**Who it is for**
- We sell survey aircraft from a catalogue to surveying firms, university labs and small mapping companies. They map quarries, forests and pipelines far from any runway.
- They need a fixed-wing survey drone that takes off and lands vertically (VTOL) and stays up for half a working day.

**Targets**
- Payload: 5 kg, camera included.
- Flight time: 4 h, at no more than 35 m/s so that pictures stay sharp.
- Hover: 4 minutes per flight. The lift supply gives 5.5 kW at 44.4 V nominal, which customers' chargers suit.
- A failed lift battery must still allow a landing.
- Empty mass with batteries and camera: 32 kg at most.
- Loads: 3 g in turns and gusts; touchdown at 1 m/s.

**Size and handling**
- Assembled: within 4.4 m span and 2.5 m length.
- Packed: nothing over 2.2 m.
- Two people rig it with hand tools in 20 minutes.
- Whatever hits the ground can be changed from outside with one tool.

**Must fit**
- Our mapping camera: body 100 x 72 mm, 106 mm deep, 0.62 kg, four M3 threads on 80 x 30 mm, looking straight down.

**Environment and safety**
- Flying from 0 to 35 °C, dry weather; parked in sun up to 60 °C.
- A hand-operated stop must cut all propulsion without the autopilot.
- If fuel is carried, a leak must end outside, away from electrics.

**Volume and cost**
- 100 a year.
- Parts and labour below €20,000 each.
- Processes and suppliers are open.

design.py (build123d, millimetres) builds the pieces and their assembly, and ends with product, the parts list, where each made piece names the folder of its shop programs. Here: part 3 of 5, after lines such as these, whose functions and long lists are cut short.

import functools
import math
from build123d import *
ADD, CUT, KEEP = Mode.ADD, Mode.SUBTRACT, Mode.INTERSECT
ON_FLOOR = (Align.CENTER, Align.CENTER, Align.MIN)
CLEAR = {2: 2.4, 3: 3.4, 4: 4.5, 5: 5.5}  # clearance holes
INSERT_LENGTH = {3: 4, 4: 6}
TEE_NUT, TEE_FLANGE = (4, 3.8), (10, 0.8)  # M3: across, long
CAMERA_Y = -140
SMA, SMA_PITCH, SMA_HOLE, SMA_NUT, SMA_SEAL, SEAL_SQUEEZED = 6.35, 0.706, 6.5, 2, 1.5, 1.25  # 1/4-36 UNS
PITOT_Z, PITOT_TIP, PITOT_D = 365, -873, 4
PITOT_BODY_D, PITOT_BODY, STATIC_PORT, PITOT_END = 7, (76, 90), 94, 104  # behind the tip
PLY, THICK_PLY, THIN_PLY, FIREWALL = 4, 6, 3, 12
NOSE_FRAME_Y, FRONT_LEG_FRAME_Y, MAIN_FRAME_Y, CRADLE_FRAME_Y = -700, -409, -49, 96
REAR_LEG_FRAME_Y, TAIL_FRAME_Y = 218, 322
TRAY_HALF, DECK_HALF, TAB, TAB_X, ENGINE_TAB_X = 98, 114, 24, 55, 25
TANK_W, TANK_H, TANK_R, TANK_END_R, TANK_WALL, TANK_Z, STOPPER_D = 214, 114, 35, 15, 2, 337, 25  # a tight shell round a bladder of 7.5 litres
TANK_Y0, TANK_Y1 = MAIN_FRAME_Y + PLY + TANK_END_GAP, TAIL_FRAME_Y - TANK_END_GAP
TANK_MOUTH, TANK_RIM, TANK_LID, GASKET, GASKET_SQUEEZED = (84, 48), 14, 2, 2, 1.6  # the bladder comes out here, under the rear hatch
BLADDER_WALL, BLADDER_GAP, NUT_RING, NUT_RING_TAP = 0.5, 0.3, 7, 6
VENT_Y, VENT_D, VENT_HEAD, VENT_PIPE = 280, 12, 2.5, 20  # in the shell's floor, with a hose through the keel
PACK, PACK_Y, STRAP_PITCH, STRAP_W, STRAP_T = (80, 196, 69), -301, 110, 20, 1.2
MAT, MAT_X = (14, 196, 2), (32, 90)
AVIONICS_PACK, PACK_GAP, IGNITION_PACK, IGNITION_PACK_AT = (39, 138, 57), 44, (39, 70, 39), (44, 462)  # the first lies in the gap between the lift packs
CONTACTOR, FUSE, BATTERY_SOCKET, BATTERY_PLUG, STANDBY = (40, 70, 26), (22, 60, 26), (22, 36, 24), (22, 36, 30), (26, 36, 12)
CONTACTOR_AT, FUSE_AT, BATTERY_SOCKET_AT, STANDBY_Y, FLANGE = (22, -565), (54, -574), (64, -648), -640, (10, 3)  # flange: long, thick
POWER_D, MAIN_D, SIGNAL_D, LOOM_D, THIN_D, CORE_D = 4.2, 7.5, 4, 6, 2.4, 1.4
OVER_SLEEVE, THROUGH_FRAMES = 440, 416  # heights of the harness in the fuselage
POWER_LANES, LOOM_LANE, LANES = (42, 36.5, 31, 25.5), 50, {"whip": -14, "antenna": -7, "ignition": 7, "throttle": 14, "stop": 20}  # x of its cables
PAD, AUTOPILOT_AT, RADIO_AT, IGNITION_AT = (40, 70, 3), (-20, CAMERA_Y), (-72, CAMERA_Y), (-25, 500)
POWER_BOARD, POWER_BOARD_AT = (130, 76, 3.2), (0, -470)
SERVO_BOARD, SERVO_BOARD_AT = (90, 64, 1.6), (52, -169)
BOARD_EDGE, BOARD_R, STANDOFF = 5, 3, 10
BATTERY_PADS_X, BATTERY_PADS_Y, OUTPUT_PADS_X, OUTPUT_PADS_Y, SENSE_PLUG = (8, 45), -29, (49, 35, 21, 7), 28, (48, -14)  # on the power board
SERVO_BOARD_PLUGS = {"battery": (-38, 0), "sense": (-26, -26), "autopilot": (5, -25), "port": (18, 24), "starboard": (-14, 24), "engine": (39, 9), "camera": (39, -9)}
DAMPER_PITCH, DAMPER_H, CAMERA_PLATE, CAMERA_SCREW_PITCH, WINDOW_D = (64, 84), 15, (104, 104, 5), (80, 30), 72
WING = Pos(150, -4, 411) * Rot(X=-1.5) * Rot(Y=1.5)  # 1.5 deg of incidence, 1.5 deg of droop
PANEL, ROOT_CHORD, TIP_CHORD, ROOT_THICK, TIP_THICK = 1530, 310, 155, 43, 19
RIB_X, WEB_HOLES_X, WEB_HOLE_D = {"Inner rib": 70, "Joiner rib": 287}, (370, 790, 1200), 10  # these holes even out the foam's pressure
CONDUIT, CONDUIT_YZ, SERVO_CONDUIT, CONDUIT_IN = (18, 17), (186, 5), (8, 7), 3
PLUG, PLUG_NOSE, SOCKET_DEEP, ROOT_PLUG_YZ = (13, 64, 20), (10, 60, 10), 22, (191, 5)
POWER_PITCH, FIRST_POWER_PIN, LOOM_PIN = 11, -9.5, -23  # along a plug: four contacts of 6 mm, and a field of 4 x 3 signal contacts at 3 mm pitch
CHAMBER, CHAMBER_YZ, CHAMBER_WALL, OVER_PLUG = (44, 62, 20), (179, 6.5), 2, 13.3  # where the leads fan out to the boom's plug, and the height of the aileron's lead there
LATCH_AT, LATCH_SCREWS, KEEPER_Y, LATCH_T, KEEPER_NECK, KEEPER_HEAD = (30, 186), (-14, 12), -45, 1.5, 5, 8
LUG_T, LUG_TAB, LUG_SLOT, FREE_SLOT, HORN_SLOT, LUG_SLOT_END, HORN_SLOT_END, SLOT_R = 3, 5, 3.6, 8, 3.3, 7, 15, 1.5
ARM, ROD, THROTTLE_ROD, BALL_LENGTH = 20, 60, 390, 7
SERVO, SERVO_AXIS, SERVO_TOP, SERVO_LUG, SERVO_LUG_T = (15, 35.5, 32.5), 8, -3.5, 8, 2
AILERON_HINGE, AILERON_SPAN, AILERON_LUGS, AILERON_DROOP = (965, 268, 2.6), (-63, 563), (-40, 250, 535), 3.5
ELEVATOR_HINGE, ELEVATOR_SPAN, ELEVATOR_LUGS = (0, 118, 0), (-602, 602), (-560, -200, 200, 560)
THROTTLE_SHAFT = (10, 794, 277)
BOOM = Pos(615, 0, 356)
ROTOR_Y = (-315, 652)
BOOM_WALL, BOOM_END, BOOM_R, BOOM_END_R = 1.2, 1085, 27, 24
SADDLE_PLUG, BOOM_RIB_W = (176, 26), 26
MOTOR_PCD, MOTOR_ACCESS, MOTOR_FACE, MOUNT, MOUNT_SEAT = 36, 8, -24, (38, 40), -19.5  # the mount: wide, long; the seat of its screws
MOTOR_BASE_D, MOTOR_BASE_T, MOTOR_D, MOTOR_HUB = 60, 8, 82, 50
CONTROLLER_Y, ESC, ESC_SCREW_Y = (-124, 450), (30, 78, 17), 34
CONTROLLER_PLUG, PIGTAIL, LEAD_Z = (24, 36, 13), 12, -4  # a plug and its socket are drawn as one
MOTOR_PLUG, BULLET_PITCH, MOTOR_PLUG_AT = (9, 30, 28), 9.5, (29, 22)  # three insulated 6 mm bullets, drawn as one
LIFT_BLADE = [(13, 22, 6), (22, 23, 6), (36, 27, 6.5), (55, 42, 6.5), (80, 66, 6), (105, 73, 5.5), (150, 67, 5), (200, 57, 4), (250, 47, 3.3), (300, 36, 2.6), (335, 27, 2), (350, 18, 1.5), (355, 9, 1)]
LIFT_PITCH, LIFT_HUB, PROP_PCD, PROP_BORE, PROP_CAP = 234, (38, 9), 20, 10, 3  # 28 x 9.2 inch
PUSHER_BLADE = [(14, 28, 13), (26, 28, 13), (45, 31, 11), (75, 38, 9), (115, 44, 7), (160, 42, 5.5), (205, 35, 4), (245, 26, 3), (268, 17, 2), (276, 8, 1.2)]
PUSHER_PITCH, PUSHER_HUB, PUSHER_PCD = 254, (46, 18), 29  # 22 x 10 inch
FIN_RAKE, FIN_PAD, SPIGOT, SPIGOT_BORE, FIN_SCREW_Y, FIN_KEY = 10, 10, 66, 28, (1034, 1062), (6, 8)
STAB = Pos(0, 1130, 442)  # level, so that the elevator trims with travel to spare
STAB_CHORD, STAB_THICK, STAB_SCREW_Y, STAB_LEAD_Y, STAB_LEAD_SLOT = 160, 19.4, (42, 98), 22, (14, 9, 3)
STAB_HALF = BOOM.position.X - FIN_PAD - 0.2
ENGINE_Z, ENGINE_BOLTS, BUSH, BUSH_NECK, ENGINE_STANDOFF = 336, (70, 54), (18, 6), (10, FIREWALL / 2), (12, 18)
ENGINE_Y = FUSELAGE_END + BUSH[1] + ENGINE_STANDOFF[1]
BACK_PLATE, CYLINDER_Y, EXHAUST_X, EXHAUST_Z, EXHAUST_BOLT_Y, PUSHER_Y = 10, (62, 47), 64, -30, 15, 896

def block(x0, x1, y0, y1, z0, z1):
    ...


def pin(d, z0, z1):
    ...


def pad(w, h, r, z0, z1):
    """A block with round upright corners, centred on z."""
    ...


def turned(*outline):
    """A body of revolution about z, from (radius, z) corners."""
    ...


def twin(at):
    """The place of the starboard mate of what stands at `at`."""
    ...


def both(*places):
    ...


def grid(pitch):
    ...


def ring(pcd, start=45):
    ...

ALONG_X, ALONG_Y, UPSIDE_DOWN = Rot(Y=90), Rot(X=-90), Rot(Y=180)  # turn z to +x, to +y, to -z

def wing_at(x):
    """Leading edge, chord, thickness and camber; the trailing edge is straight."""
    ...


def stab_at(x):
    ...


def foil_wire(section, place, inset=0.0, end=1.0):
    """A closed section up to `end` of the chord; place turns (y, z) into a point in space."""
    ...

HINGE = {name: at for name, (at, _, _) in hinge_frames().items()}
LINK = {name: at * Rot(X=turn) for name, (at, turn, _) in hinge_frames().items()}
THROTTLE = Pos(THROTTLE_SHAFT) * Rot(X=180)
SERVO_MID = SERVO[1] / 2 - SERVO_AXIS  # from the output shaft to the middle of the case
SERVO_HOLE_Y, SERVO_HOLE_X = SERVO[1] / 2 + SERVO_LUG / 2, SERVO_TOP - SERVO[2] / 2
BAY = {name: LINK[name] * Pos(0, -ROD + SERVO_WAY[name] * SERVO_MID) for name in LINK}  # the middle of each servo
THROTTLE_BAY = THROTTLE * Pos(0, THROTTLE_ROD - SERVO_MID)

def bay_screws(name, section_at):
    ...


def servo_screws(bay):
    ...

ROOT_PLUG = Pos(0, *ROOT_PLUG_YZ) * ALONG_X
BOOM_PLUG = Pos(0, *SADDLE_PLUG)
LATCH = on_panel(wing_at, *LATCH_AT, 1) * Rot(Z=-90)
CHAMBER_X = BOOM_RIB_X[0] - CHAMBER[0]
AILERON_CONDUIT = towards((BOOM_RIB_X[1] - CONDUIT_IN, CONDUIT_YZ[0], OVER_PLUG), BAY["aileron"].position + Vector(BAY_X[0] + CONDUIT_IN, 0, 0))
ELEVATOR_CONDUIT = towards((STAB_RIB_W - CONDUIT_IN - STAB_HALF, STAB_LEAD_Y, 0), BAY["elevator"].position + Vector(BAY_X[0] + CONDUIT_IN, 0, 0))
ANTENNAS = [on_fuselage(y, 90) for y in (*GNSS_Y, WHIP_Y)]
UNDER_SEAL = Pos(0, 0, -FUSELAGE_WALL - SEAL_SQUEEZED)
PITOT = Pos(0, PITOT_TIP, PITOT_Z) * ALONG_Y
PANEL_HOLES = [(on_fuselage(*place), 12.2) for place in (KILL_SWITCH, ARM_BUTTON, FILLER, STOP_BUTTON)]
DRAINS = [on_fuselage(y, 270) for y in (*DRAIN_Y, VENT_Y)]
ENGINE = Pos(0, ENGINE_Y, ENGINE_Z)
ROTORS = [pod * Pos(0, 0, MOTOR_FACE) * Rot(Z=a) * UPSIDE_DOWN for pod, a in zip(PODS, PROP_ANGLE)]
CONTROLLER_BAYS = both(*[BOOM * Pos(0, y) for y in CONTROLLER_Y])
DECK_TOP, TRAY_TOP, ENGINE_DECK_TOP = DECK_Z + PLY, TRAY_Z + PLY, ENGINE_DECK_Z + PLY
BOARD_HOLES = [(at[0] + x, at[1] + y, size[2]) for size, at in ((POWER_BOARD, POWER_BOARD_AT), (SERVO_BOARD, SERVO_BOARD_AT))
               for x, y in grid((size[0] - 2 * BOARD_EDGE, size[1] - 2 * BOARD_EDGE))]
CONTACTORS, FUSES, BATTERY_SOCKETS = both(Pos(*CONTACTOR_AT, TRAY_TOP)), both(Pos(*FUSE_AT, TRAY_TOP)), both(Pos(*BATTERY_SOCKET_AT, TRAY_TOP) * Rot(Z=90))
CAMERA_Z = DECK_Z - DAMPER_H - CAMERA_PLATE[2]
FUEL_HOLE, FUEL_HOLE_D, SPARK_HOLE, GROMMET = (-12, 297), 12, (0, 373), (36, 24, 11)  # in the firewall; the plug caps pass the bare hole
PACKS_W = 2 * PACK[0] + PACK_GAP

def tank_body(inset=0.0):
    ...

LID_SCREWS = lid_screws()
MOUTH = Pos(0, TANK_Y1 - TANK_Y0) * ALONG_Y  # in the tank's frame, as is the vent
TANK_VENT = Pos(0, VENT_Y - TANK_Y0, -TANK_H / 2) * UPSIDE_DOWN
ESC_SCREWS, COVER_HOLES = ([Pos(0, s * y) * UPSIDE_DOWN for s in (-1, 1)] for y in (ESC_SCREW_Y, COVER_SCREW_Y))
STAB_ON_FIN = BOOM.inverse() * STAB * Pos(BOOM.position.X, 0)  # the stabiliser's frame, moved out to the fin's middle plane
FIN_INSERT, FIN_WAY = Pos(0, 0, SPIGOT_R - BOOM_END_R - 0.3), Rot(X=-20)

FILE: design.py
def make_motor_rotor():
    """Magnet bell, shaft with its collar, and propeller hub."""
    r = MOTOR_D / 2
    with BuildPart() as part:
        add(turned((0, 1), (8, 1), (8, 4.9), (6, 4.9), (6, 31.1), (12, 31.1), (12, 32), (r - 4, 32), (r - 4, 9.5), (r, 9.5), (r, 33), (r - 3, 36), (15, 37),
                   (15, MOTOR_HUB), (PROP_BORE / 2 - 0.02, MOTOR_HUB), (PROP_BORE / 2 - 0.02, MOTOR_HUB + 11), (0, MOTOR_HUB + 11)))
        with BuildSketch(Plane.XY.offset(31.5)):
            with PolarLocations(27, 6):
                Circle(7.5)
        extrude(amount=8, mode=CUT)
        with Locations(*[Pos(0, 0, MOTOR_HUB) * at for at in ring(PROP_PCD)]):
            Hole(1.5, 11)
    return part.part


def propeller(rows, pitch, hub, pcd, screw):
    """Two twisted blades that thrust along +z when turned anticlockwise; the hub lies between z = 0 and below."""
    sections = []
    for r, chord, thick in rows:
        twist = math.atan2(pitch, 2 * math.pi * r) * min(1, (r / (0.3 * rows[-1][0])) ** 2)
        lead = 0.5 * min(chord, rows[0][1]) + 0.12 * max(chord - rows[0][1], 0)
        place = Pos(r, 0, -hub[1] / 2) * Rot(X=math.degrees(twist))
        sections.append(place * foil_wire((-lead, chord, thick, 0.01), lambda y, z: (0, -y, z), end=0.97))
    blade = Solid.make_loft(sections)
    with BuildPart() as part:
        add(Rot(Z=90) * pin(hub[0], -hub[1], 0))
        add([blade, Rot(Z=180) * blade])
        Hole(PROP_BORE / 2, 40)
        with Locations(*ring(pcd)):
            Hole(screw / 2 + 0.1, 40)
    return part.part


@functools.cache
def make_anticlockwise_propeller():
    return propeller(LIFT_BLADE, LIFT_PITCH, LIFT_HUB, PROP_PCD, 3)


def make_clockwise_propeller():
    return mirror(make_anticlockwise_propeller(), Plane.YZ)


def make_pusher_propeller():
    return mirror(propeller(PUSHER_BLADE, PUSHER_PITCH, PUSHER_HUB, PUSHER_PCD, 4), Plane.YZ)


def clamp_plate(d, thick, pcd, screw):
    with BuildPart() as part:
        Cylinder(d / 2, thick, align=ON_FLOOR)
        Hole(PROP_BORE / 2 + 0.05)
        with Locations(*ring(pcd)):
            Hole(screw / 2 + 0.1)
    return part.part


SPINNER_D, SPINNER_PLATE, SPINNER_SEAT = 62, 4, 56


def make_spinner():
    r = SPINNER_D / 2
    with BuildPart() as part:
        with BuildSketch(Plane.XZ):
            with BuildLine():
                Spline((r, 0), (r - 7, 34), (5.8, 66))
                Polyline((5.8, 66), (4.9, 66), (4.9, SPINNER_SEAT), (2.6, SPINNER_SEAT), (2.6, SPINNER_SEAT - 4), (12, SPINNER_SEAT - 4))
                Spline((12, SPINNER_SEAT - 4), (r - 8.5, 32), (r - 1.5, 0))
                Line((r - 1.5, 0), (r, 0))
            make_face()
        revolve(axis=Axis.Z)
    return part.part


CRANK_NOSE = PUSHER_Y - ENGINE_Y - 18  # where the crankcase ends
CARB = Pos(THROTTLE_SHAFT[0] - 25, THROTTLE_SHAFT[1] - ENGINE_Y, THROTTLE_SHAFT[2] - ENGINE_Z)


def make_engine():
    """Crankcase, back plate, two finned cylinders with plug caps, and the carburettor with its air filter; y = 0 is the mounting face."""
    fins = [p for k in range(9) for p in ((20, 40 + 6 * k), (30, 40 + 6 * k), (30, 42.5 + 6 * k), (20, 42.5 + 6 * k))]
    cylinder = turned((0, 15), (24, 15), (24, 34), (20, 34), *fins, (20, 94), (26, 94), (22, 101), (8, 101), (8, 122), (0, 122))
    with BuildPart() as part:
        add(ALONG_Y * pad(ENGINE_BOLTS[0] + 14, ENGINE_BOLTS[1] + 14, 7, 0, BACK_PLATE))
        add(ALONG_Y * turned((0, 8), (29, 8), (29, 92), (22, 104), (18, CRANK_NOSE), (0, CRANK_NOSE)))
        for way, y in zip((1, -1), CYLINDER_Y):
            add(Pos(0, y) * Rot(Y=90 * way) * cylinder)
            add(Pos(way * 115, y) * ALONG_Y * pin(11, -22, 0))
            add(Pos(way * EXHAUST_X, y) * pad(22, 42, 4, EXHAUST_Z - 2, -8))
        add(CARB * pad(24, 34, 4, -14, 40))
        add(CARB * turned((0, -78), (22, -78), (25, -75), (25, -56), (22, -54), (22, -50), (25, -48), (25, -42), (13, -34), (11, -13), (0, -13)))
        add(ALONG_Y * turned((0, 60), (12, 60), (12, 70.1), (7.53, 70.1), (7.53, CRANK_NOSE + 1), (0, CRANK_NOSE + 1)), mode=CUT)
        add(CARB * ALONG_X * turned((0, -10), (3.5, -10), (3.5, -6.9), (2.03, -6.9), (2.03, 15), (0, 15)), mode=CUT)
        add([Pos(x, 0, z) * ALONG_Y * pin(CLEAR[5], -1, BACK_PLATE + 1) for x, z in grid(ENGINE_BOLTS)], mode=CUT)
        add([Pos(x, y) * pin(5, EXHAUST_Z - 3, EXHAUST_Z + 10) for x, y in EXHAUST_HOLES], mode=CUT)
    return part.part


EXHAUST_HOLES = [(way * EXHAUST_X, y + s * EXHAUST_BOLT_Y) for way, y in zip((1, -1), CYLINDER_Y) for s in (-1, 1)]
CRANK_TIP = PUSHER_HUB[1] + SPINNER_PLATE + 22


def make_crankshaft():
    """With its propeller hub, whose face is z = 0."""
    web = ENGINE_Y + 70 - PUSHER_Y
    with BuildPart() as part:
        add(turned((0, web - 8), (11, web - 8), (11, web), (7.5, web), (7.5, -17.9), (17, -17.9), (17, -12), (22, -10), (22, 0),
                   (PROP_BORE / 2 - 0.02, 0), (PROP_BORE / 2 - 0.02, CRANK_TIP), (0, CRANK_TIP)))
        with Locations(*ring(PUSHER_PCD)):
            Hole(2, 10)
        with Locations((0, 0, CRANK_TIP)):
            Hole(2.5, 16)
    return part.part


def make_throttle_lever():
    """The carburettor's shaft, along x, with its lever."""
    with BuildPart() as part:
        add(ALONG_X * turned((0, -34.5), (3.2, -34.5), (3.2, -32), (2, -32), (2, -12.9), (4, -12.9), (4, 0), (0, 0)))
        with BuildSketch(Plane.YZ):
            SlotCenterPoint((0, -ARM / 2), (0, 0), 9)
            with Locations((0, -ARM)):
                Circle(1.55, mode=CUT)
        extrude(amount=LUG_T / 2, both=True)
    return part.part


SILENCER_DEEP = 46

def make_silencer():
    """Hangs under the exhaust port, which is at z = -2."""
    with BuildPart() as part:
        add(Pos(0, 0, -27) * ALONG_Y * turned((0, -26), (14, -26), (18, -22), (18, 58), (14, 62), (0, 62)))
        add(pad(22, 42, 4, -14, -2))
        add([Pos(0, s * EXHAUST_BOLT_Y) * pin(11, -SILENCER_DEEP, -10) for s in (-1, 1)])
        add(Pos(0, 32) * pin(16, -140, -35))
        add([Pos(0, 32) * pin(14, -141, -30), *[Pos(0, s * EXHAUST_BOLT_Y) * pin(5.3, -50, 0) for s in (-1, 1)]], mode=CUT)
    return part.part


def make_engine_bush():
    return turned((2.55, -BUSH_NECK[1]), (BUSH_NECK[0] / 2, -BUSH_NECK[1]), (BUSH_NECK[0] / 2, 0), (BUSH[0] / 2, 0), (BUSH[0] / 2, BUSH[1]), (2.55, BUSH[1]))


GROMMET_HOLES = ((-9, 5), (0, THIN_D), (9, 5))  # x, diameter


def make_lead_grommet():
    """Slit from each hole to its lower edge, so that it goes round the leads once these are through."""
    w, h, r = GROMMET
    with BuildPart() as part:
        add(pad(w + 0.2, h + 0.2, r + 0.1, -FIREWALL, 0))
        add(pad(w + 4, h + 4, r + 2, 0, 1.5))
        for x, d in GROMMET_HOLES:
            add([Pos(x, 0) * pin(d, -FIREWALL, 1.5), block(x - 0.15, x + 0.15, 0, h, -FIREWALL, 1.5)], mode=CUT)
    return part.part


def make_fuel_grommet():
    r = FUEL_HOLE_D / 2
    return turned((2.5, -FIREWALL), (r - 0.1, -FIREWALL), (r - 0.1, 0), (r + 2, 0), (r + 2, 1.5), (2.5, 1.5))


def make_servo_case():
    """Its output shaft is the z axis, and the case lies toward +y."""
    thick, long, tall = SERVO
    with BuildPart() as part:
        add(Pos(0, SERVO_MID) * pad(thick, long, 1.5, -tall, 0))
        with BuildSketch(Plane.YZ):
            with Locations((SERVO_MID, -tall / 2)):
                SlotOverall(long + 2 * SERVO_LUG, 8)
                with Locations((-SERVO_HOLE_Y, 0), (SERVO_HOLE_Y, 0)):
                    Circle(CLEAR[2] / 2, mode=CUT)
        extrude(amount=SERVO_LUG_T / 2, both=True)
        add(turned((0, -11), (5, -11), (5, -7.9), (2.53, -7.9), (2.53, 1), (0, 1)), mode=CUT)
    return part.part


def make_servo_output():
    """Output shaft and arm, which points along +y."""
    with BuildPart() as part:
        add(turned((0, -10.5), (4.5, -10.5), (4.5, -8), (2.5, -8), (2.5, 0.1), (4, 0.1), (4, -SERVO_TOP), (0, -SERVO_TOP)))
        with BuildSketch(Plane.XY.offset(-SERVO_TOP)):
            SlotCenterPoint((0, ARM / 2), (0, 0), 9)
            with Locations((0, ARM)):
                Circle(1.55, mode=CUT)
        extrude(amount=LUG_T / 2, both=True)
    return part.part


def pushrod(length):
    """M3 rod with a ball link at each end: one eye on the z axis, the other along +y."""
    with BuildPart() as part:
        add(ALONG_Y * turned((0, 3), (1.7, 3), (2.5, 8), (2.5, 17), (1.5, 17), (1.5, length - 17), (2.5, length - 17), (2.5, length - 8), (1.7, length - 3), (0, length - 3)))
        with Locations((0, 0), (0, length)):
            Cylinder(4.5, 3.8)
            Hole(2.53)
    return part.part


def make_link_ball():
    half = BALL_LENGTH / 2
    return turned((1.52, -half), (3.2, -half), (3.2, -2), (2.5, -2), (2.5, 2), (3.2, 2), (3.2, half), (1.52, half))


def make_plug():
    with BuildPart() as part:
        add(pad(*PLUG[:2], 2, 0, PLUG[2]))
        add(pad(*PLUG_NOSE[:2], 2, -PLUG_NOSE[2], 0))
    return part.part


def make_socket():
    with BuildPart() as part:
        add(pad(*PLUG[:2], 2, -SOCKET_DEEP, -0.2))
        add(pad(PLUG_NOSE[0] + 0.4, PLUG_NOSE[1] + 0.4, 2.2, -PLUG_NOSE[2] - 0.5, 0), mode=CUT)
    return part.part


def make_wing_latch():
    """A draw latch, shut: base, lever, and the loop that pulls on the keeper's neck."""
    reach = KEEPER_NECK / 2 + 0.02 - KEEPER_Y
    with BuildPart() as part:
        add(pad(14, 36, 3, 0, LATCH_T))
        add(Pos(0, -1) * pad(12, 17, 2, 0, 6))
        with BuildSketch(Plane.XY.offset(1.5)):
            with Locations((0, -reach / 2 - 1)):
                SlotOverall(reach + 2, KEEPER_HEAD + 4.4, rotation=90)
                SlotOverall(reach - 2, KEEPER_HEAD + 0.4, rotation=90, mode=CUT)
        extrude(amount=2)
        with Locations(*[(0, y) for y in LATCH_SCREWS]):
            Hole(1.6, 3)
    return part.part


def make_latch_keeper():
    """An M4 stud whose head stands 1.5 over the latch's loop."""
    neck, head = KEEPER_NECK / 2, KEEPER_HEAD / 2
    return turned((0, -8), (2, -8), (2, 0), (head, 0), (head, 1.3), (neck, 1.3), (neck, 3.7), (head, 3.7), (head - 0.7, 5), (0, 5))


def case(size, radius=3):
    """A boxed unit that stands on z = 0."""
    with BuildPart() as part:
        Box(*size, align=ON_FLOOR)
        fillet(part.edges().filter_by(Axis.Z), radius)
    return part.part


def flanged(size):
    """A boxed unit with a screw hole in the flange at each end."""
    with BuildPart() as part:
        add(case(size))
        with BuildSketch():
            RectangleRounded(size[0] - 8, size[1] + 2 * FLANGE[0], 4)
            with GridLocations(0, size[1] + FLANGE[0], 1, 2):
                Circle(CLEAR[3] / 2, mode=CUT)
        extrude(amount=FLANGE[1])
    return part.part


def lying_plug(size):
    return pad(*size[:2], 1, -size[2] / 2, size[2] / 2)


def make_speed_controller():
    with BuildPart() as part:
        add(case(ESC))
        with Locations(*ESC_SCREWS):
            Hole(1.5, 7)
    return part.part


AUTOPILOT, RADIO, IGNITION, AIRSPEED = (44, 94, 17), (50, 84, 20), (42, 68, 24), (20, 24, 10)
TAIL_PLUG = (11, 26, 4)  # a plug and its socket are drawn as one


def make_autopilot():
    with BuildPart() as part:
        add(case(AUTOPILOT))
        add(pad(38, 38, 4, AUTOPILOT[2], AUTOPILOT[2] + 15))
    return part.part


CAMERA = (100, 72, 42)


def make_camera():
    """Hangs from z = 0 and looks down."""
    with BuildPart() as part:
        add(pad(*CAMERA[:2], 6, -CAMERA[2], 0))
        add(turned((0, -100), (24, -100), (26, -106), (31, -106), (31, -60), (33, -58), (33, -CAMERA[2]), (0, -CAMERA[2])))
        with Locations(*grid(CAMERA_SCREW_PITCH)):
            Hole(1.5, 7)
    return part.part


def strap(width, height):
    """Webbing round a pack and through the floor under it, whose top is z = 0."""
    with BuildPart() as part:
        with BuildSketch(Plane.XZ):
            with Locations((0, (height - PLY) / 2)):
                RectangleRounded(width + 2 * STRAP_T, height + PLY + 2 * STRAP_T, STRAP_T)
                Rectangle(width, height + PLY, mode=CUT)
        extrude(amount=STRAP_W / 2, both=True)
    return part.part


def make_sma_bulkhead():
    """Its flange lies under the shell, whose outer face is z = 0."""
    flange = UNDER_SEAL.position.Z
    return turned((0, -16), (2.5, -16), (2.5, flange - 3), (5.5, flange - 3), (5.5, flange), (SMA / 2, flange), (SMA / 2, 10), (0, 10))


def make_gnss_antenna():
    """z = 0 bears on the jack's nut, which its skirt covers."""
    return turned((SMA / 2, 0), (6.5, 0), (6.5, -2.8), (14, -2.8), (14, 13), (13, 15), (13, 53), (11.5, 55), (0, 55), (0, 8), (SMA / 2, 8))


def make_whip_antenna():
    return turned((SMA / 2, 0), (6, 0), (6, 19), (5, 21), (6.5, 23), (6.5, 147), (3.5, 172), (3, 210), (2, 212), (0, 212), (0, 8), (SMA / 2, 8))


def make_pitot_tube():
    """With a nipple for the total pressure behind, and one for the static pressure below."""
    r, body, front, rear = PITOT_D / 2, PITOT_BODY_D / 2, PITOT_BODY[0], PITOT_END - 6
    with BuildPart() as part:
        add(turned((0.6, 0), (r - 0.7, 0), (r, 2), (r, front), (body, front), (body, rear), (1.5, rear), (1.5, PITOT_END), (0.6, PITOT_END)))
        add(Pos(0, 0, STATIC_PORT) * ALONG_Y * turned((0, 2), (1.5, 2), (1.5, 10), (0.6, 10), (0.6, 4), (0, 4)))
    return part.part


def panel_unit(head, body):
    """A unit with an M12 neck that goes into the shell from outside; z = 0 is the shell's outer face."""
    return turned((0, -body), (5.5, -body), (5.5, -10), (6, -10), (6, 0), (8, 0), (8, 1.5), *head)


def make_tank_stopper():
    """Its clamp screw swells it in the hole, and to a bead behind the lid."""
    r = STOPPER_D / 2
    with BuildPart() as part:
        add(turned((0, -12), (r - 1, -12), (r + 1.5, -7), (r + 0.4, -TANK_LID - 0.5), (r + 0.4, 0), (r + 3, 0), (r + 3, 4), (0, 4)))
        add([Pos(*p) * barb(-18, 20) for p in STOPPER_PIPES])
        with Locations(*STOPPER_PIPES):
            Hole(1.2)
    return part.part


STOPPER_PIPES = [(-6, 0), (6, 0)]  # feed and fill


def barb(z0, z1):
    """A hose's pipe; the hose and its spring clip sit behind the barb."""
    return turned((0, z0), (1.8, z0), (1.8, z1 - 4), (2.3, z1 - 4), (1.6, z1), (0, z1))


def make_tank_vent():
    """An open nipple in a rubber bush, whose slotted head keeps the bladder off it; z = 0 is the tank's outer face."""
    r, head = VENT_D / 2, -TANK_WALL - VENT_HEAD
    with BuildPart() as part:
        add(turned((0, head), (r, head), (r + 1, head + 1), (r + 0.3, -TANK_WALL - 0.5), (r + 0.3, 0), (r + 3, 0), (r + 3, 3), (0, 3)))
        add(barb(0, VENT_PIPE))
        add([pin(2.4, head, VENT_PIPE), block(-VENT_D, VENT_D, -1, 1, head, -TANK_WALL - 0.5)], mode=CUT)
    return part.part


def make_fuel_bladder():
    """Drawn full. It folds up as it empties, so it needs no vent; the lid's screws draw its ring against the tank's wall."""
    def over_vent(inset):
        return TANK_VENT * turned((0, 0), (30, 0), (VENT_D, -inset - VENT_HEAD), (0, -inset - VENT_HEAD))

    outer, ring_face = TANK_WALL + BLADDER_GAP, MOUTH * Pos(0, 0, -TANK_WALL)
    with BuildPart() as part:
        add(tank_body(outer) - over_vent(outer))
        add(tank_body(outer + BLADDER_WALL) - over_vent(outer + BLADDER_WALL), mode=CUT)
        with BuildSketch(ring_face):
            SlotOverall(*(size + 2 * TANK_RIM - 4 for size in TANK_MOUTH))
        extrude(amount=-NUT_RING)
        with BuildSketch(ring_face):
            SlotOverall(*TANK_MOUTH)
        extrude(amount=-NUT_RING, mode=CUT)
        with Locations(*[ring_face * Pos(*p) for p in LID_SCREWS]):
            Hole(2, NUT_RING_TAP)
    return part.part


def tube(size, length, play=0.0):
    """A tube that is ground by `play` has a lead-in at z = 0."""
    bore, r = size[1] / 2, (size[0] - play) / 2
    return turned((bore, 0), *([(r - 1, 0), (r, 2)] if play else [(r, 0)]), (r, length), (bore, length))


# ======== Standard parts

def screw(d, length, head_d, head_h, key, domed=False):
    top = [(head_d / 2, 0.15 * head_h), (0.42 * head_d, 0.6 * head_h), (0.25 * head_d, head_h)] if domed else [(head_d / 2, 0.9 * head_h), (0.46 * head_d, head_h)]
    with BuildPart() as part:
        add(turned((0, -length), (0.38 * d, -length), (d / 2, -length + 0.12 * d), (d / 2, 0), (head_d / 2, 0), *top, (0, head_h)))
        with BuildSketch(Plane.XY.offset(head_h)):
            RegularPolygon(key / 2, 6, major_radius=False)
        extrude(amount=-0.55 * head_h, mode=CUT)
    return part.part


@functools.cache
def cap_screw(d, length):  # ISO 4762
    return screw(d, length, *{2: (3.8, 2, 1.5), 3: (5.5, 3, 2.5), 4: (7, 4, 3), 5: (8.5, 5, 4)}[d])


@functools.cache
def button_screw(d, length):  # ISO 7380
    return screw(d, length, *{3: (5.7, 1.65, 2), 4: (7.6, 2.2, 2.5), 5: (9.5, 2.75, 3)}[d], domed=True)


@functools.cache
def tapping_screw():
    return screw(2.2, 6.5, 4.2, 1.8, 1.4, domed=True)


def tee_nut():  # driven into the plywood from below, without its prongs
    (d, long), (flange, thick) = TEE_NUT, TEE_FLANGE
    return turned((1.5, -thick), (flange / 2, -thick), (flange / 2, 0), (d / 2, 0), (d / 2, long), (1.5, long))


@functools.cache
def nut(d, flats, height):
    with BuildPart() as part:
        with BuildSketch():
            RegularPolygon(flats / 2, 6, major_radius=False)
            Circle(d / 2, mode=CUT)
        extrude(amount=height)
    return part.part


@functools.cache
def insert(d):
    return turned((d / 2, -INSERT_LENGTH[d]), (d / 2 + 0.5, -INSERT_LENGTH[d]), (d / 2 + 0.5, 0), (d / 2, 0))


# ======== Assembly

WINGS, BOOMS = both(WING), both(BOOM)
HINGES = [*both(WING * HINGE["aileron"] * Rot(X=-AILERON_DROOP)), STAB * HINGE["elevator"], *both(BOOM * HINGE["rudder"])]
# each linkage: its frame, how far along that frame's y from the horn its servo's shaft lies, the way the servo's case points, whether it is the starboard one, and its surface's place
LINKAGES = [(WING * LINK["aileron"], -ROD, 1, False, HINGES[0]), (WING * LINK["aileron"], -ROD, 1, True, HINGES[0]), (STAB * LINK["elevator"], -ROD, -1, False, HINGES[2]),
            (BOOM * LINK["rudder"], -ROD, 1, False, HINGES[3]), (BOOM * LINK["rudder"], -ROD, 1, True, HINGES[3]), (THROTTLE, THROTTLE_ROD, -1, False, THROTTLE)]
BALL_X = (LUG_T + BALL_LENGTH) / 2


def linked(place):
    """One place in each of the six linkages, from place(reach, way, lean) in the linkage's own frame; horn and servo arm lean with the surface."""
    return [both(at * place(reach, way, at.inverse() * surface))[starboard] for at, reach, way, starboard, surface in LINKAGES]


def link_ends(x):
    """At the servo's end of each pushrod, then at the horn's."""
    return [*linked(lambda reach, way, lean: Pos(x, reach) * lean * Pos(0, 0, -ARM) * ALONG_X), *linked(lambda reach, way, lean: lean * Pos(x, 0, -ARM) * ALONG_X)]


SERVOS = linked(lambda reach, way, lean: Pos(SERVO_TOP, reach) * ALONG_X * Rot(Z=90 - 90 * way))
SERVO_OUTPUTS = linked(lambda reach, way, lean: Pos(SERVO_TOP, reach) * lean * ALONG_X * Rot(Z=-90))
PUSHRODS = linked(lambda reach, way, lean: Pos((lean * Pos(BALL_X, 0, -ARM)).position) * Pos(0, min(reach, 0)) * ALONG_X)
SERVO_SCREWS = [*both(*servo_screws(WING * BAY["aileron"])), *servo_screws(STAB * BAY["elevator"]), *both(*servo_screws(BOOM * BAY["rudder"]))]
COVER_SCREWS = [*both(*[WING * at for at in bay_screws("aileron", wing_at)]), *[STAB * at for at in bay_screws("elevator", stab_at)]]
LUGS = [*both(*[WING * HINGE["aileron"] * Pos(x, 0) for x in AILERON_LUGS]), *[STAB * HINGE["elevator"] * Pos(x, 0) for x in ELEVATOR_LUGS]]
STAB_ENDS = [STAB * Pos(STAB_HALF, 0), STAB * Pos(-STAB_HALF, 0) * UPSIDE_DOWN]
PROPELLERS = [rotor * Pos(0, 0, MOTOR_HUB) * UPSIDE_DOWN for rotor in ROTORS]
ACROSS_SPAN = Rot(Z=-90)  # turns a spar's y along the span
STANDBY_AT = Pos(0, STANDBY_Y, TRAY_TOP)
TANK = Pos(0, TANK_Y0, TANK_Z)
LID, VENT = TANK * MOUTH * Pos(0, 0, GASKET_SQUEEZED), TANK * TANK_VENT
STOPPER = LID * Pos(0, 0, TANK_LID)
TANK_PADS = both(Pos(45, MAIN_FRAME_Y + PLY, TANK_Z) * ALONG_Y, Pos(75, TAIL_FRAME_Y, TANK_Z) * Rot(X=90) * Rot(Z=90))
AIRSPEED_AT = Pos(0, NOSE_FRAME_Y + 20, TRAY_TOP)
PADS = [Pos(*AUTOPILOT_AT, DECK_TOP), Pos(*RADIO_AT, DECK_TOP), Pos(*IGNITION_AT, ENGINE_DECK_TOP)]
SMALL_PACKS = [Pos(0, PACK_Y, DECK_TOP), Pos(*IGNITION_PACK_AT, ENGINE_DECK_TOP)]
PACKS = both(Pos((PACK[0] + PACK_GAP) / 2, PACK_Y, DECK_TOP + MAT[2]))
TAIL_LANES, TAIL_LANE_Z, TAIL_PLUG_Y = (6, -6), 12, 990  # the rudder's lead and the elevator's, in the boom
TAIL_PLUGS = [*both(BOOM * Pos(TAIL_LANES[0], TAIL_PLUG_Y, TAIL_LANE_Z)), twin(BOOM * Pos(TAIL_LANES[1], TAIL_PLUG_Y, TAIL_LANE_Z)), STAB * Pos(5 - STAB_HALF, STAB_LEAD_Y) * ACROSS_SPAN]
PLUG_FROM_BAY = (ESC[1] + CONTROLLER_PLUG[1]) / 2 + PIGTAIL
CONTROLLER_PLUGS = [bay * Pos(0, way * PLUG_FROM_BAY, LEAD_Z) for bay, way in zip(CONTROLLER_BAYS, (1, -1, 1, -1))]
MOTOR_PLUGS = [at * Pos(MOTOR_PLUG_AT[0], y - way * MOTOR_PLUG_AT[1]) for at in BOOMS for y, way in zip(ROTOR_Y, (-1, 1))]
BOARDS = [Pos(*POWER_BOARD_AT, TRAY_TOP + STANDOFF), Pos(*SERVO_BOARD_AT, DECK_TOP + STANDOFF)]
STANDOFFS = [Pos(x, y, TRAY_TOP if k < 4 else DECK_TOP) for k, (x, y, _) in enumerate(BOARD_HOLES)]


def copies(piece, places):
    return [at * piece for at in places]


# ======== Cables, hoses and the order of assembly

RED, BLACK, GREY, YELLOW = "red rubber", "black rubber", "grey rubber", "yellow rubber"
POWER_PINS = [FIRST_POWER_PIN + k * POWER_PITCH for k in range(4)]
PHASE_PITCH = POWER_D + 0.4


def where(at, x=0, y=0, z=0):
    return (at * Pos(x, y, z)).position


def cable(d, finish, *corners):
    """A cable that runs straight from corner to corner and bends round each."""
    corners = [Vector(c) for c in corners]
    ways = [(b - a).normalized() for a, b in zip(corners, corners[1:])]
    wanted = [0, *(4 * d * math.tan(math.radians(a.get_angle(b)) / 2) for a, b in zip(ways, ways[1:])), 0]
    room = [min(1, 0.98 * (b - a).length / max(p + q, 1e-6)) for a, b, p, q in zip(corners, corners[1:], wanted, wanted[1:])]
    through = [(corners[0], ways[0])]
    for k in range(1, len(ways)):
        back = wanted[k] * min(room[k - 1], room[k])
        through += [(corners[k] - ways[k - 1] * back, ways[k - 1]), (corners[k] + ways[k] * back, ways[k])]
    through.append((corners[-1], ways[-1]))
    return {"d": d, "finish": finish, "through": [["airframe", [round(v, 2) for v in p], [round(v, 4) for v in way]] for p, way in through]}


def servo_lead(*corners):
    """Supply, return and signal, side by side."""
    shifts = [(Vector(way) - Vector(1, 1, 1) / 3) * CORE_D for way in ((1, 0, 0), (0, 1, 0), (0, 0, 1))]
    return [cable(CORE_D, finish, *[Vector(c) + shift for c in corners]) for finish, shift in zip((RED, BLACK, YELLOW), shifts)]


def on_board(board, at, rise=0):
    return where(BOARDS[board], *at, (POWER_BOARD, SERVO_BOARD)[board][2] + rise)


def down_to(plug, height):
    """The last two corners of a cable that drops onto a plug of the servo board."""
    end = on_board(1, SERVO_BOARD_PLUGS[plug])
    return (end.X, end.Y, height), end


def wing_cables(side):
    """From the boards out to one wing's servo and to its boom's plug, which is turned so that its signal contacts lie aft; side is 1 for port."""
    def flip(*corners):
        return [(side * Vector(c).X, Vector(c).Y, Vector(c).Z) for c in corners]

    def from_root(y, x):
        start = where(WING * ROOT_PLUG, 0, y, -SOCKET_DEEP)
        return start, (80, start.Y, start.Z + 1.2), (x, start.Y - 8, OVER_SLEEVE), (x, -62, OVER_SLEEVE)

    def in_conduit(pin_y, dy, dz, pin_z=0):
        y, z = CONDUIT_YZ[0] + dy, CONDUIT_YZ[1] + dz
        return where(WING * ROOT_PLUG, -pin_z, pin_y, PLUG[2]), where(WING * ROOT_PLUG, -pin_z, pin_y, 30), where(WING, 58, y, z), where(WING, CHAMBER_X + 15, y, z)

    def to_boom_plug(pin_y, z):
        return [where(BOOM * BOOM_PLUG, -PLUG[0] / 2 - run, -pin_y, z) for run in (9, 0)]

    out = []
    for k, (y, lane, pad_x) in enumerate(zip(POWER_PINS, POWER_LANES, OUTPUT_PADS_X)):
        end, finish, edge = on_board(0, (pad_x, OUTPUT_PADS_Y), 6), (RED, BLACK)[k % 2], lane + 83
        out.append(cable(POWER_D, finish, *flip(*from_root(y, lane), (edge, -205, OVER_SLEEVE - 5), (edge, -260, 400), (edge, -432 + 5 * k, 400 - 5 * k), (pad_x, end.Y, 372 - 9 * k), end)))
        out.append(cable(POWER_D, finish, *flip(*in_conduit(y, 4.4 * (k // 2), 2.2 - 4.4 * (k % 2)), *to_boom_plug(POWER_PINS[3 - k], 17 - 4 * (k % 2)))))
    across_deck = [(LOOM_LANE, -105, 412)] if side > 0 else [(-LOOM_LANE + 25, -85, 412), (25, -85, 412)]
    out.append(cable(LOOM_D, GREY, *flip(*from_root(LOOM_PIN, LOOM_LANE)), *across_deck, *down_to("port" if side > 0 else "starboard", 412)))
    out.append(cable(3, GREY, *flip(*in_conduit(LOOM_PIN + 4, 1.8, 6.2, 4), where(WING, CHAMBER_X + 26, CONDUIT_YZ[0] + 2, OVER_PLUG), *to_boom_plug(LOOM_PIN, 18))))
    (conduit, length), servo = AILERON_CONDUIT, WING * BAY["aileron"]
    out += servo_lead(*flip(*in_conduit(LOOM_PIN - 2, -3.2, 5.2, 4), where(WING, CHAMBER_X + 26, CONDUIT_YZ[0] - 4, OVER_PLUG), where(WING * conduit, 0, 0, -18),
                            where(WING * conduit, 0, 0, length), where(servo, SERVO_TOP - SERVO[2])))
    return out


def boom_cables(side):
    """From one saddle's socket to the controllers, the motors and the tail. Each lead has slack, so that its plug comes out where it is undone."""
    def flip(*corners):
        return [(side * Vector(c).X, Vector(c).Y, Vector(c).Z) for c in corners]

    out, at, under_socket = [], BOOMS[side < 0], SADDLE_PLUG[1] - SOCKET_DEEP
    for way, rotor, bay, pins in zip((-1, 1), ROTOR_Y, CONTROLLER_Y, (POWER_PINS[:1:-1], POWER_PINS[1::-1])):
        plug, half = bay - way * PLUG_FROM_BAY, CONTROLLER_PLUG[1] / 2
        for s, pin_y, finish in zip((1, -1), pins, (RED, BLACK)):
            y, start, x = SADDLE_PLUG[0] - pin_y, SADDLE_PLUG[0] + way * (PLUG[1] / 2 + 14 - 4 * s), s * POWER_PITCH / 2
            coil = [(cx, start + way * 15 * n, cz) for n, (cx, cz) in enumerate(([(16, 0), (0, 16), (-16, 0), (0, -16)] * 2)[:7 + (s > 0)], 1)]
            out.append(cable(POWER_D, finish, *[where(at, *p) for p in ((0, y, under_socket), (3 * s, y, -14), (3 * s, start, -14), *coil,
                                                                       (x, plug - way * (half + 10), LEAD_Z), (x, plug - way * half, LEAD_Z))]))
            out.append(cable(POWER_D, finish, where(at, x, plug + way * half, LEAD_Z), where(at, x, bay - way * ESC[1] / 2, LEAD_Z)))
        (x, middle), half = MOTOR_PLUG_AT, MOTOR_PLUG[1] / 2
        for k in (-1, 0, 1):
            z, bullet, end = k * PHASE_PITCH, k * BULLET_PITCH, bay + way * ESC[1] / 2
            out.append(cable(POWER_D, GREY, *[where(at, *p) for p in ((8 * k, end, LEAD_Z), (8 * k, end + way * 10, LEAD_Z), (4, rotor - way * 108, z), (25, rotor - way * 62, z),
                                                                     (x, rotor - way * (middle + half + 8), bullet), (x, rotor - way * (middle + half), bullet))]))
            drop = rotor + way * (12 + 6 * k)
            out.append(cable(POWER_D, GREY, where(at, x, rotor - way * (middle - half), bullet), where(at, x - 1, drop, bullet), where(at, 23, drop, MOTOR_FACE)))
    for k, x in enumerate(TAIL_LANES[:1 if side > 0 else 2]):
        z, half, start, risen = TAIL_LANE_Z, TAIL_PLUG[1] / 2, SADDLE_PLUG[0] - LOOM_PIN, CONTROLLER_Y[1] - PLUG_FROM_BAY - CONTROLLER_PLUG[1] / 2
        fold = [(x, TAIL_PLUG_Y - 40 - back, z - drop) for back, drop in ((0, 0), (0, 11), (80, 11), (80, 22), (-5, 22))]
        through_coil = [(x / 2, start, under_socket), (x / 2, start, -3), (x / 2, risen - 38, 0), (x, risen - 8, z)]
        out += servo_lead(*flip(*[where(BOOM, *p) for p in (*through_coil, *fold, (x, TAIL_PLUG_Y - 28, z), (x, TAIL_PLUG_Y - half, z))]))
        run = [where(BOOM, *p) for p in ((x, TAIL_PLUG_Y + half, z), (x, BOOM_END - SPIGOT, z), (0, BOOM_END - 20, 3 + 4 * k), (0, 1116 - 4 * k, 3 + 4 * k))]
        if k:
            (conduit, length), servo, plug = ELEVATOR_CONDUIT, STAB * BAY["elevator"], TAIL_PLUGS[3]
            fold = [where(BOOM * STAB_ON_FIN, 3, aft, -down) for aft, down in ((8, 38), (60, 38), (60, 26), (STAB_LEAD_Y, 26))]
            out += servo_lead(*flip(*run, *fold, where(BOOM * STAB_ON_FIN, 4, STAB_LEAD_Y)), where(plug, 0, -half))
            out += servo_lead(where(plug, 0, half), where(STAB * conduit, 0, 0, length), where(servo, SERVO_TOP - SERVO[2]))
        else:
            servo = BOOM * BAY["rudder"]
            out += servo_lead(*flip(*run, where(BOOM * STAB_ON_FIN, -2, 31, -10), where(BOOM * STAB_ON_FIN, 0, 32, 10), where(servo, -30, -36, 3), where(servo, -52, -34, 3),
                                    where(servo, -52, 0, 1), where(servo, SERVO_TOP - SERVO[2], 0, 1)))
    return out


def lift_cables():
    """From each pack by its plug and fuse to its own contactor, and on to the power board, whose minus terminal also takes the contactor's thin return."""
    def arch(finish, start, end, height, d=MAIN_D):
        return cable(d, finish, start, (start[0], start[1], height), (end[0], end[1], height), end)

    out = []
    for s in (1, -1):
        (x, y), top, low, front = BATTERY_SOCKET_AT, TRAY_TOP + BATTERY_SOCKET[2] + BATTERY_PLUG[2], TRAY_TOP + 14, PACK_Y - PACK[1] / 2
        plus, minus = [tuple(on_board(0, (s * pad_x, BATTERY_PADS_Y), 6)) for pad_x in BATTERY_PADS_X]
        for dx, finish in ((-10, RED), (10, BLACK)):
            out.append(cable(MAIN_D, finish, *[(s * (x + dx), *p) for p in ((front, 415), (front - 50, 415), (-560, 380), (y, 392), (y, top))]))
        out += [cable(MAIN_D, RED, (s * FUSE_AT[0], y + BATTERY_SOCKET[0] / 2, low), (s * FUSE_AT[0], FUSE_AT[1] - FUSE[1] / 2, low)),
                arch(RED, (s * FUSE_AT[0], FUSE_AT[1] + 22, TRAY_TOP + FUSE[2]), (s * CONTACTOR_AT[0], CONTACTOR_AT[1] - 25, TRAY_TOP + CONTACTOR[2]), 342),
                arch(RED, (s * CONTACTOR_AT[0], CONTACTOR_AT[1] + 20, TRAY_TOP + CONTACTOR[2]), plus, 342),
                cable(MAIN_D, BLACK, (s * (x + 10), y + BATTERY_SOCKET[0] / 2, low), (s * (x + 10), -575, low), (s * (x + 10), -535, 340), (minus[0], minus[1], 340), minus),
                arch(BLACK, (s * (CONTACTOR_AT[0] + 14), CONTACTOR_AT[1] + 28, TRAY_TOP + CONTACTOR[2]), (minus[0] - s * 5, minus[1], minus[2]), 326, THIN_D)]
    return out

def fuselage_cables():
    def forward(lane):
        x = LANES[lane]
        return (x, TAIL_FRAME_Y + 25, THROUGH_FRAMES), (x, 198, THROUGH_FRAMES), (x, 162, OVER_SLEEVE), (x, -70, OVER_SLEEVE)

    def into(at, size, x, face=1, run=30):
        """The last two corners of a cable that enters a unit's rear (1) or front face."""
        return where(at, x, face * (size[1] / 2 + run), PAD[2] + size[2] / 2), where(at, x, face * size[1] / 2, PAD[2] + size[2] / 2)

    def onto(at, size, x, y, rise=25):
        """The last two corners of a cable that drops onto a unit."""
        return where(at, x, y, PAD[2] + size[2] + rise), where(at, x, y, PAD[2] + size[2])

    def past_packs(side, k):
        """From the nose along the deck's edge; k counts the cables that lie one above the other there."""
        x, z = side * (PACKS_W / 2 + 6), DECK_TOP + 14 + 4 * k
        return (x, FRONT_LEG_FRAME_Y - 45, z), (x, PACK_Y + PACK[1] / 2 + 5 + 4 * k, z)

    pilot, radio, ignition = PADS
    switch, button, filler, stop = [at for at, _ in PANEL_HOLES]
    throttle, pipes = THROTTLE_BAY * Pos(SERVO_TOP - SERVO[2], 0), [STOPPER * Pos(*p) for p in STOPPER_PIPES]
    contactor, sense, front, top = CONTACTORS[0], on_board(0, SENSE_PLUG), -CONTACTOR[1] / 2, CONTACTOR[2]
    out = []
    for dx, finish in ((-3.6, RED), (3.6, BLACK)):
        start, end = where(SMALL_PACKS[0], -dx, AVIONICS_PACK[1] / 2, 44), on_board(1, SERVO_BOARD_PLUGS["battery"]) + Vector(0, dx, 0)
        out.append(cable(3, finish, start, (start.X, end.Y - 20, start.Z), (end.X, end.Y, start.Z), end))
        for s, at in zip((1, -1), CONTACTORS):
            x = s * (7 + dx / 2)
            out.append(cable(THIN_D, finish, where(STANDBY_AT, x, STANDBY[1] / 2, 8), where(at, x - at.position.X, front, 10)))
    out += [
        cable(THIN_D, GREY, sense, (sense.X + 8, sense.Y, 322), (100, sense.Y, 330), *past_packs(1, 0), (100, -194, 390), (57, -187, 390), *down_to("sense", 390)),
        cable(THIN_D, GREY, where(stop, 2, 0, -22), where(stop, 2, 0, -40), (40, -705, 342), (28, -660, 335), where(contactor, 6, front - 15, 16), where(contactor, 6, front, 16)),
        cable(THIN_D, GREY, *[where(CONTACTORS[k], x, 0, top + rise) for k, x, rise in ((0, -12, 0), (0, -12, 14), (1, 12, 14), (1, 12, 0))]),
        cable(THIN_D, GREY, where(stop, -2, 0, -22), where(stop, -2, 0, -36), (90, -680, 340), *past_packs(1, 1), (104, -196, 429), *forward("stop")[::-1],
              (LANES["stop"], 400, THROUGH_FRAMES), (-9, 440, 380), *into(ignition, IGNITION, 16, -1, 14)),
        cable(THIN_D, GREY, where(button, 0, 0, -22), where(button, 0, 0, -40), (88, -680, 348), *past_packs(1, 2), (106, -186, 419), *onto(pilot, AUTOPILOT, 14, -34, 43)),
        cable(THIN_D, GREY, where(STANDBY_AT, 0, -10, STANDBY[2]), where(STANDBY_AT, 0, -20, 34), (-90, -680, 335), *past_packs(-1, 0), (-98, -196, 392), *onto(pilot, AUTOPILOT, -14, -42, 16)),
        cable(THIN_D, GREY, where(AIRSPEED_AT, 0, 4, AIRSPEED[2]), where(AIRSPEED_AT, 0, 4, 52), (-92, -676, 345), *past_packs(-1, 1), (-102, -190, 398), *onto(pilot, AUTOPILOT, -14, -34, 22)),
        cable(SIGNAL_D, GREY, *onto(pilot, AUTOPILOT, 0, -30, 32)[::-1], *down_to("autopilot", DECK_TOP + 52)),
        cable(THIN_D, GREY, where(pilot, -AUTOPILOT[0] / 2, 0, 12), where(radio, RADIO[0] / 2, 0, 12)),
        cable(THIN_D, GREY, (CAMERA[0] / 2, CAMERA_Y, CAMERA_Z - 20), (DECK_HALF + 8, CAMERA_Y, CAMERA_Z - 20), (DECK_HALF + 8, CAMERA_Y - 25, 392), *down_to("camera", 392)),
        cable(THIN_D, BLACK, where(ANTENNAS[0], 0, 0, -16), where(ANTENNAS[0], 0, 0, -28), *onto(pilot, AUTOPILOT, 8, 28, 70)),
        cable(THIN_D, BLACK, where(ANTENNAS[1], 0, 0, -16), where(ANTENNAS[1], 0, 0, -26), (-14, 630, 384), (-7, 420, THROUGH_FRAMES), *forward("antenna"), *onto(pilot, AUTOPILOT, 0, 36, 64)),
        cable(THIN_D, BLACK, where(ANTENNAS[2], 0, 0, -16), where(ANTENNAS[2], 0, 0, -27), *forward("whip")[1:], (-30, -100, 424), *onto(radio, RADIO, 10, 30)),
        *servo_lead(where(throttle), where(throttle, -3), where(throttle, -14, 0, -22), (-30, 400, 370), (14, 380, 395), *forward("throttle"), (20, -100, 426), *down_to("engine", 424)),
        cable(THIN_D, GREY, *into(ignition, IGNITION, 8, -1, 14)[::-1], (-17, 440, 380), (7, 400, THROUGH_FRAMES), *forward("ignition"), *onto(pilot, AUTOPILOT, 17, 38, 64)),
        cable(THIN_D, RED, where(SMALL_PACKS[1], 8, -25, IGNITION_PACK[2]), where(SMALL_PACKS[1], 8, -25, 64), where(switch, -2, 0, -44), where(switch, -2, 0, -22)),
        cable(THIN_D, RED, where(switch, 2, 0, -22), where(switch, 2, 0, -50), *onto(ignition, IGNITION, 5, -10, 40)),
        cable(THIN_D, BLACK, where(SMALL_PACKS[1], -8, IGNITION_PACK[1] / 2, 8), where(SMALL_PACKS[1], -8, 55, 8), where(ignition, IGNITION[0] / 2, 17, 8)),
        cable(THIN_D, GREY, *into(ignition, IGNITION, 0, 1, 18)[::-1], (0, 672, SPARK_HOLE[1]), (0, 722, SPARK_HOLE[1]), (0, 738, 378), (0, ENGINE_Y + 85, 378), (0, ENGINE_Y + 85, ENGINE_Z + 29)),
        cable(4, "clear", where(PITOT, 0, 0, PITOT_END), where(PITOT, 0, 0, 130), where(AIRSPEED_AT, 6, -6, 68), where(AIRSPEED_AT, 6, -6, AIRSPEED[2])),
        cable(4, "clear", where(PITOT, 0, 10, STATIC_PORT), where(PITOT, 0, 26, STATIC_PORT), where(AIRSPEED_AT, -6, -6, 54), where(AIRSPEED_AT, -6, -6, AIRSPEED[2])),
        cable(5, YELLOW, where(pipes[0], 0, 0, 20), where(pipes[0], 0, 0, 60), (4, 540, 320), (4, 590, 305), (FUEL_HOLE[0], 665, FUEL_HOLE[1]), (FUEL_HOLE[0], THROTTLE_SHAFT[1] - 17, FUEL_HOLE[1])),
        cable(5, YELLOW, where(pipes[1], 0, 0, 20), (6, 380, TANK_Z), where(filler, 0, 0, -48), where(filler, 0, 0, -18)),
        cable(5, YELLOW, where(VENT, 0, 0, VENT_PIPE), where(DRAINS[-1], 0, 0, -8), where(DRAINS[-1], 0, 0, 3)),
    ]
    for (x, _), y in zip(GROMMET_HOLES[::-2], CYLINDER_Y):
        cap = where(ENGINE, math.copysign(115, x), y - 22)
        out.append(cable(5, BLACK, *into(ignition, IGNITION, x, 1, 18)[::-1], (x, 672, SPARK_HOLE[1]), (x, 737, SPARK_HOLE[1]), (math.copysign(75, x), 737, 380), (cap.X, 737, cap.Z), cap))
    return out


def named(piece, *numbers):
    return [f"{piece}-{k}" for k in numbers or (1,)]


def some(piece, group, size):
    """The copies of one side, pod or linkage: group counts from 0."""
    return named(piece, *range(group * size + 1, (group + 1) * size + 1))


def put(names, way=None, travel=0, **more):
    """One step. way: a direction, or a place whose z is that direction."""
    step = {"put": [n if n[0] == "@" or n[-1].isdigit() else n + "-1" for n in ([names] if isinstance(names, str) else names)], **more}
    if way is not None:
        step |= {"from": [round(v, 5) for v in (Plane(way).z_dir if isinstance(way, Location) else way)], "travel": travel}
    return step


def group(name, steps, way=None, travel=0, **more):
    """Built aside, then put in."""
    return [{"group": name, "steps": steps}, put("@" + name, way, travel, **more)]


def each(names, places, travel):
    return [put(name, at, travel) for name, at in zip(names, places)]


UP, DOWN, FORE, AFT, PORT, STARBOARD = (0, 0, 1), (0, 0, -1), (0, -1, 0), (0, 1, 0), (1, 0, 0), (-1, 0, 0)


def servo_steps(k):
    screws = [*SERVO_SCREWS, *servo_screws(THROTTLE_BAY)][2 * k]
    return [put(named("Servo", k + 1) + named("Servo arm", k + 1), screws, 60), put(some("Servo screw", k, 2) if k < 5 else some("Throttle servo screw", 0, 2), screws, 40)]


def rod_steps(k, ends=(0, 6)):
    along, out = link_ends(0)[k], linked(lambda reach, way, lean: UPSIDE_DOWN)[k]
    rod = named("Pushrod", k + 1) if k < 5 else named("Throttle rod")
    steps = [put(rod + named("Link ball", k + 1, k + 7), out, 50)] if 0 in ends else []
    for end in ends:
        steps += [put(named("Link screw", k + 1 + end), path=[tuple(Plane(along).z_dir * 20), tuple(Plane(out).z_dir * 40 if k < 5 else Plane(along).z_dir * 150)]),
                  put(named("Link nut", k + 1 + end), path=[tuple(Plane(along).z_dir * -6.5), tuple(Plane(out).z_dir * 40 if k < 5 or not end else Vector(0, 200, 0))])]
    return steps


def surface_steps(k, surface, wire, wire_way):
    hinge = HINGES[k]
    return [*group(f"surface {k + 1}", [put(surface), put(named("Control horn", k + 1), hinge * UPSIDE_DOWN, 50)], hinge * ALONG_Y, 90),
            put(wire, wire_way, 1300), *rod_steps(k)]


def wing_steps(k, side):
    up, down, out, aft = [both(WING * turn)[k] for turn in (Pos(), UPSIDE_DOWN, ALONG_X, ALONG_Y)]
    inboard, n = out * UPSIDE_DOWN, k + 1
    along = both(WING * AILERON_CONDUIT[0])[k]

    def with_plate(piece, plate):
        return group(f"{side} {piece}", [put(f"{side} {piece}"), put(f"Bolt plate-{plate}", PORT, 40)], up, 60)

    return [
        put(f"Spar cap-{2 * n}"), put(f"Main spar-{n}", up, 60), *group(f"{side} rear spar", [put(f"Rear spar-{n}"), put(some("Hinge lug", k, 3), aft, 30)], up, 60),
        put([f"{rib}-{n}" for rib in RIB_X], up, 70), put([f"{side} {piece}" for piece in ("root block", "joiner block")], up, 60),
        *with_plate("nose block", 2 * n - 1), *with_plate("boom rib", 2 * n), put(f"Aileron conduit-{n}", along, 20), put(f"{side} servo frame", along, 20),
        put(f"Spar cap-{2 * n - 1}", up, 60), put(f"Wing conduit-{n}", inboard, 480), put(f"Root rib-{n}", inboard, 30), put([f"Joiner tube-{n}", f"Rear tube-{n}"], inboard, 320),
        *group(f"{side} latch block", [put(f"{side} latch block"), put(some("Latch insert", k, 2), both(WING * LATCH)[k], 20)], up, 40),
        put(f"{side} wing liner", out, PANEL + 20), put(f"{side} lower skin", down, 60), put(f"{side} upper skin", up, 60),
        put([f"{side} {name} core" for name in CORES], in_place="poured"), put(f"Wing plug-{2 * n - 1}", inboard, 60), put(f"Wing plug-{2 * n}", DOWN, 60),
        *servo_steps(k), put(f"{side} servo cover", down, 40), *each(some("Cover screw", k, 4), COVER_SCREWS[4 * k:], 40),
        *surface_steps(k, f"Aileron-{n}", f"Aileron wire-{n}", out), put(f"{side} wing tip", out, 40)]


def controller_steps(k):
    n = k + 1
    return [put(f"Controller plug-{n}", path=[(0, (-1, 1)[k % 2] * PLUG_FROM_BAY, 0), (0, 0, -60)]),
            *group(f"controller {n}", [put(f"Controller cover-{n}"), put(f"Speed controller-{n}", UP, 30), put(some("Controller screw", k, 2), DOWN, 30)], DOWN, 60),
            put(some("Controller screw", k + 4, 2), DOWN, 30)]


def boom_steps(k, side):
    def doubler(m):
        return [*group(f"doubler {m + 1}", [put(f"Boom doubler-{m + 1}"), *each(some("Boom former", m, 2), (FORE, AFT), 30)], AFT, 1450),
                *group(f"controller frame {m + 1}", [put(f"Controller frame-{m + 1}"), put(some("Cover insert", m, 2), DOWN, 30)], DOWN, 40)]

    n = k + 1
    return [
        put(f"Boom tube-{n}"), *doubler(2 * k), put(some("Saddle post", k, 2), AFT, 1450), *doubler(2 * k + 1),
        put(f"Motor mount-{2 * n - 1}", FORE, 60), put([f"Motor mount-{2 * n}", f"Tail collar-{n}"], AFT, 500),
        put(some("Motor plug", k, 2), UP, 50), put(f"Lower boom shell-{n}", DOWN, 60), put(f"Upper boom shell-{n}", UP, 60), put(f"{side} saddle", UP, 40), put(f"Saddle socket-{n}", UP, 50),
        *[put([f"Motor stator-{m}", f"Motor rotor-{m}"], DOWN, 50) for m in (2 * n - 1, 2 * n)], put(some("Motor screw", k, 8), UP, 80),
        *controller_steps(2 * k), *controller_steps(2 * k + 1), put(named("Tail plug", *range(n, 2 * n)), AFT, 130)]


def fin_steps(k, side):
    n, link = k + 1, k + 3
    rudder = both(BOOM * HINGE["rudder"] * Rot(Y=-90))[k]
    return [*group(f"{side} fin", [put(f"Fin root-{n}"), put(some("Fin insert", k, 2), DOWN, 120), put(f"{side} fin", FIN_WAY, 80), *servo_steps(link),
                                   *surface_steps(link, f"Rudder-{n}", f"Rudder wire-{n}", rudder)], (PORT, STARBOARD)[k], 60),
            put(some("Stabiliser screw", k, 2), (PORT, STARBOARD)[k], 60)]


def tail_steps():
    """Stabiliser and fins stay together, and go onto both booms at once."""
    return [
        put("Stabiliser tube"), put("Elevator servo frame", STAB, 40), put("Elevator conduit", STAB * ELEVATOR_CONDUIT[0] * UPSIDE_DOWN, 80),
        *each(named("Stabiliser rib", 1, 2), [end * ALONG_X for end in STAB_ENDS], 40),
        *group("stabiliser spar", [put("Stabiliser spar"), put(named("Hinge lug", 7, 8, 9, 10), STAB * ALONG_Y, 30)], STAB, 40),
        put("Stabiliser liner", PORT, 2 * STAB_HALF + 20), put("Lower stabiliser skin", DOWN, 40), put("Upper stabiliser skin", UP, 40), put("Stabiliser core", in_place="poured"),
        *[put(some("Stabiliser insert", k, 2), end * ALONG_X, 20) for k, end in enumerate(STAB_ENDS)], put("Tail plug-4", STARBOARD, 40),
        *servo_steps(2), put("Elevator servo cover", STAB * UPSIDE_DOWN, 40), *each(some("Cover screw", 2, 4), COVER_SCREWS[8:], 40),
        *surface_steps(2, "Elevator-1", "Elevator wire-1", PORT), *fin_steps(0, "Port"), *fin_steps(1, "Starboard")]
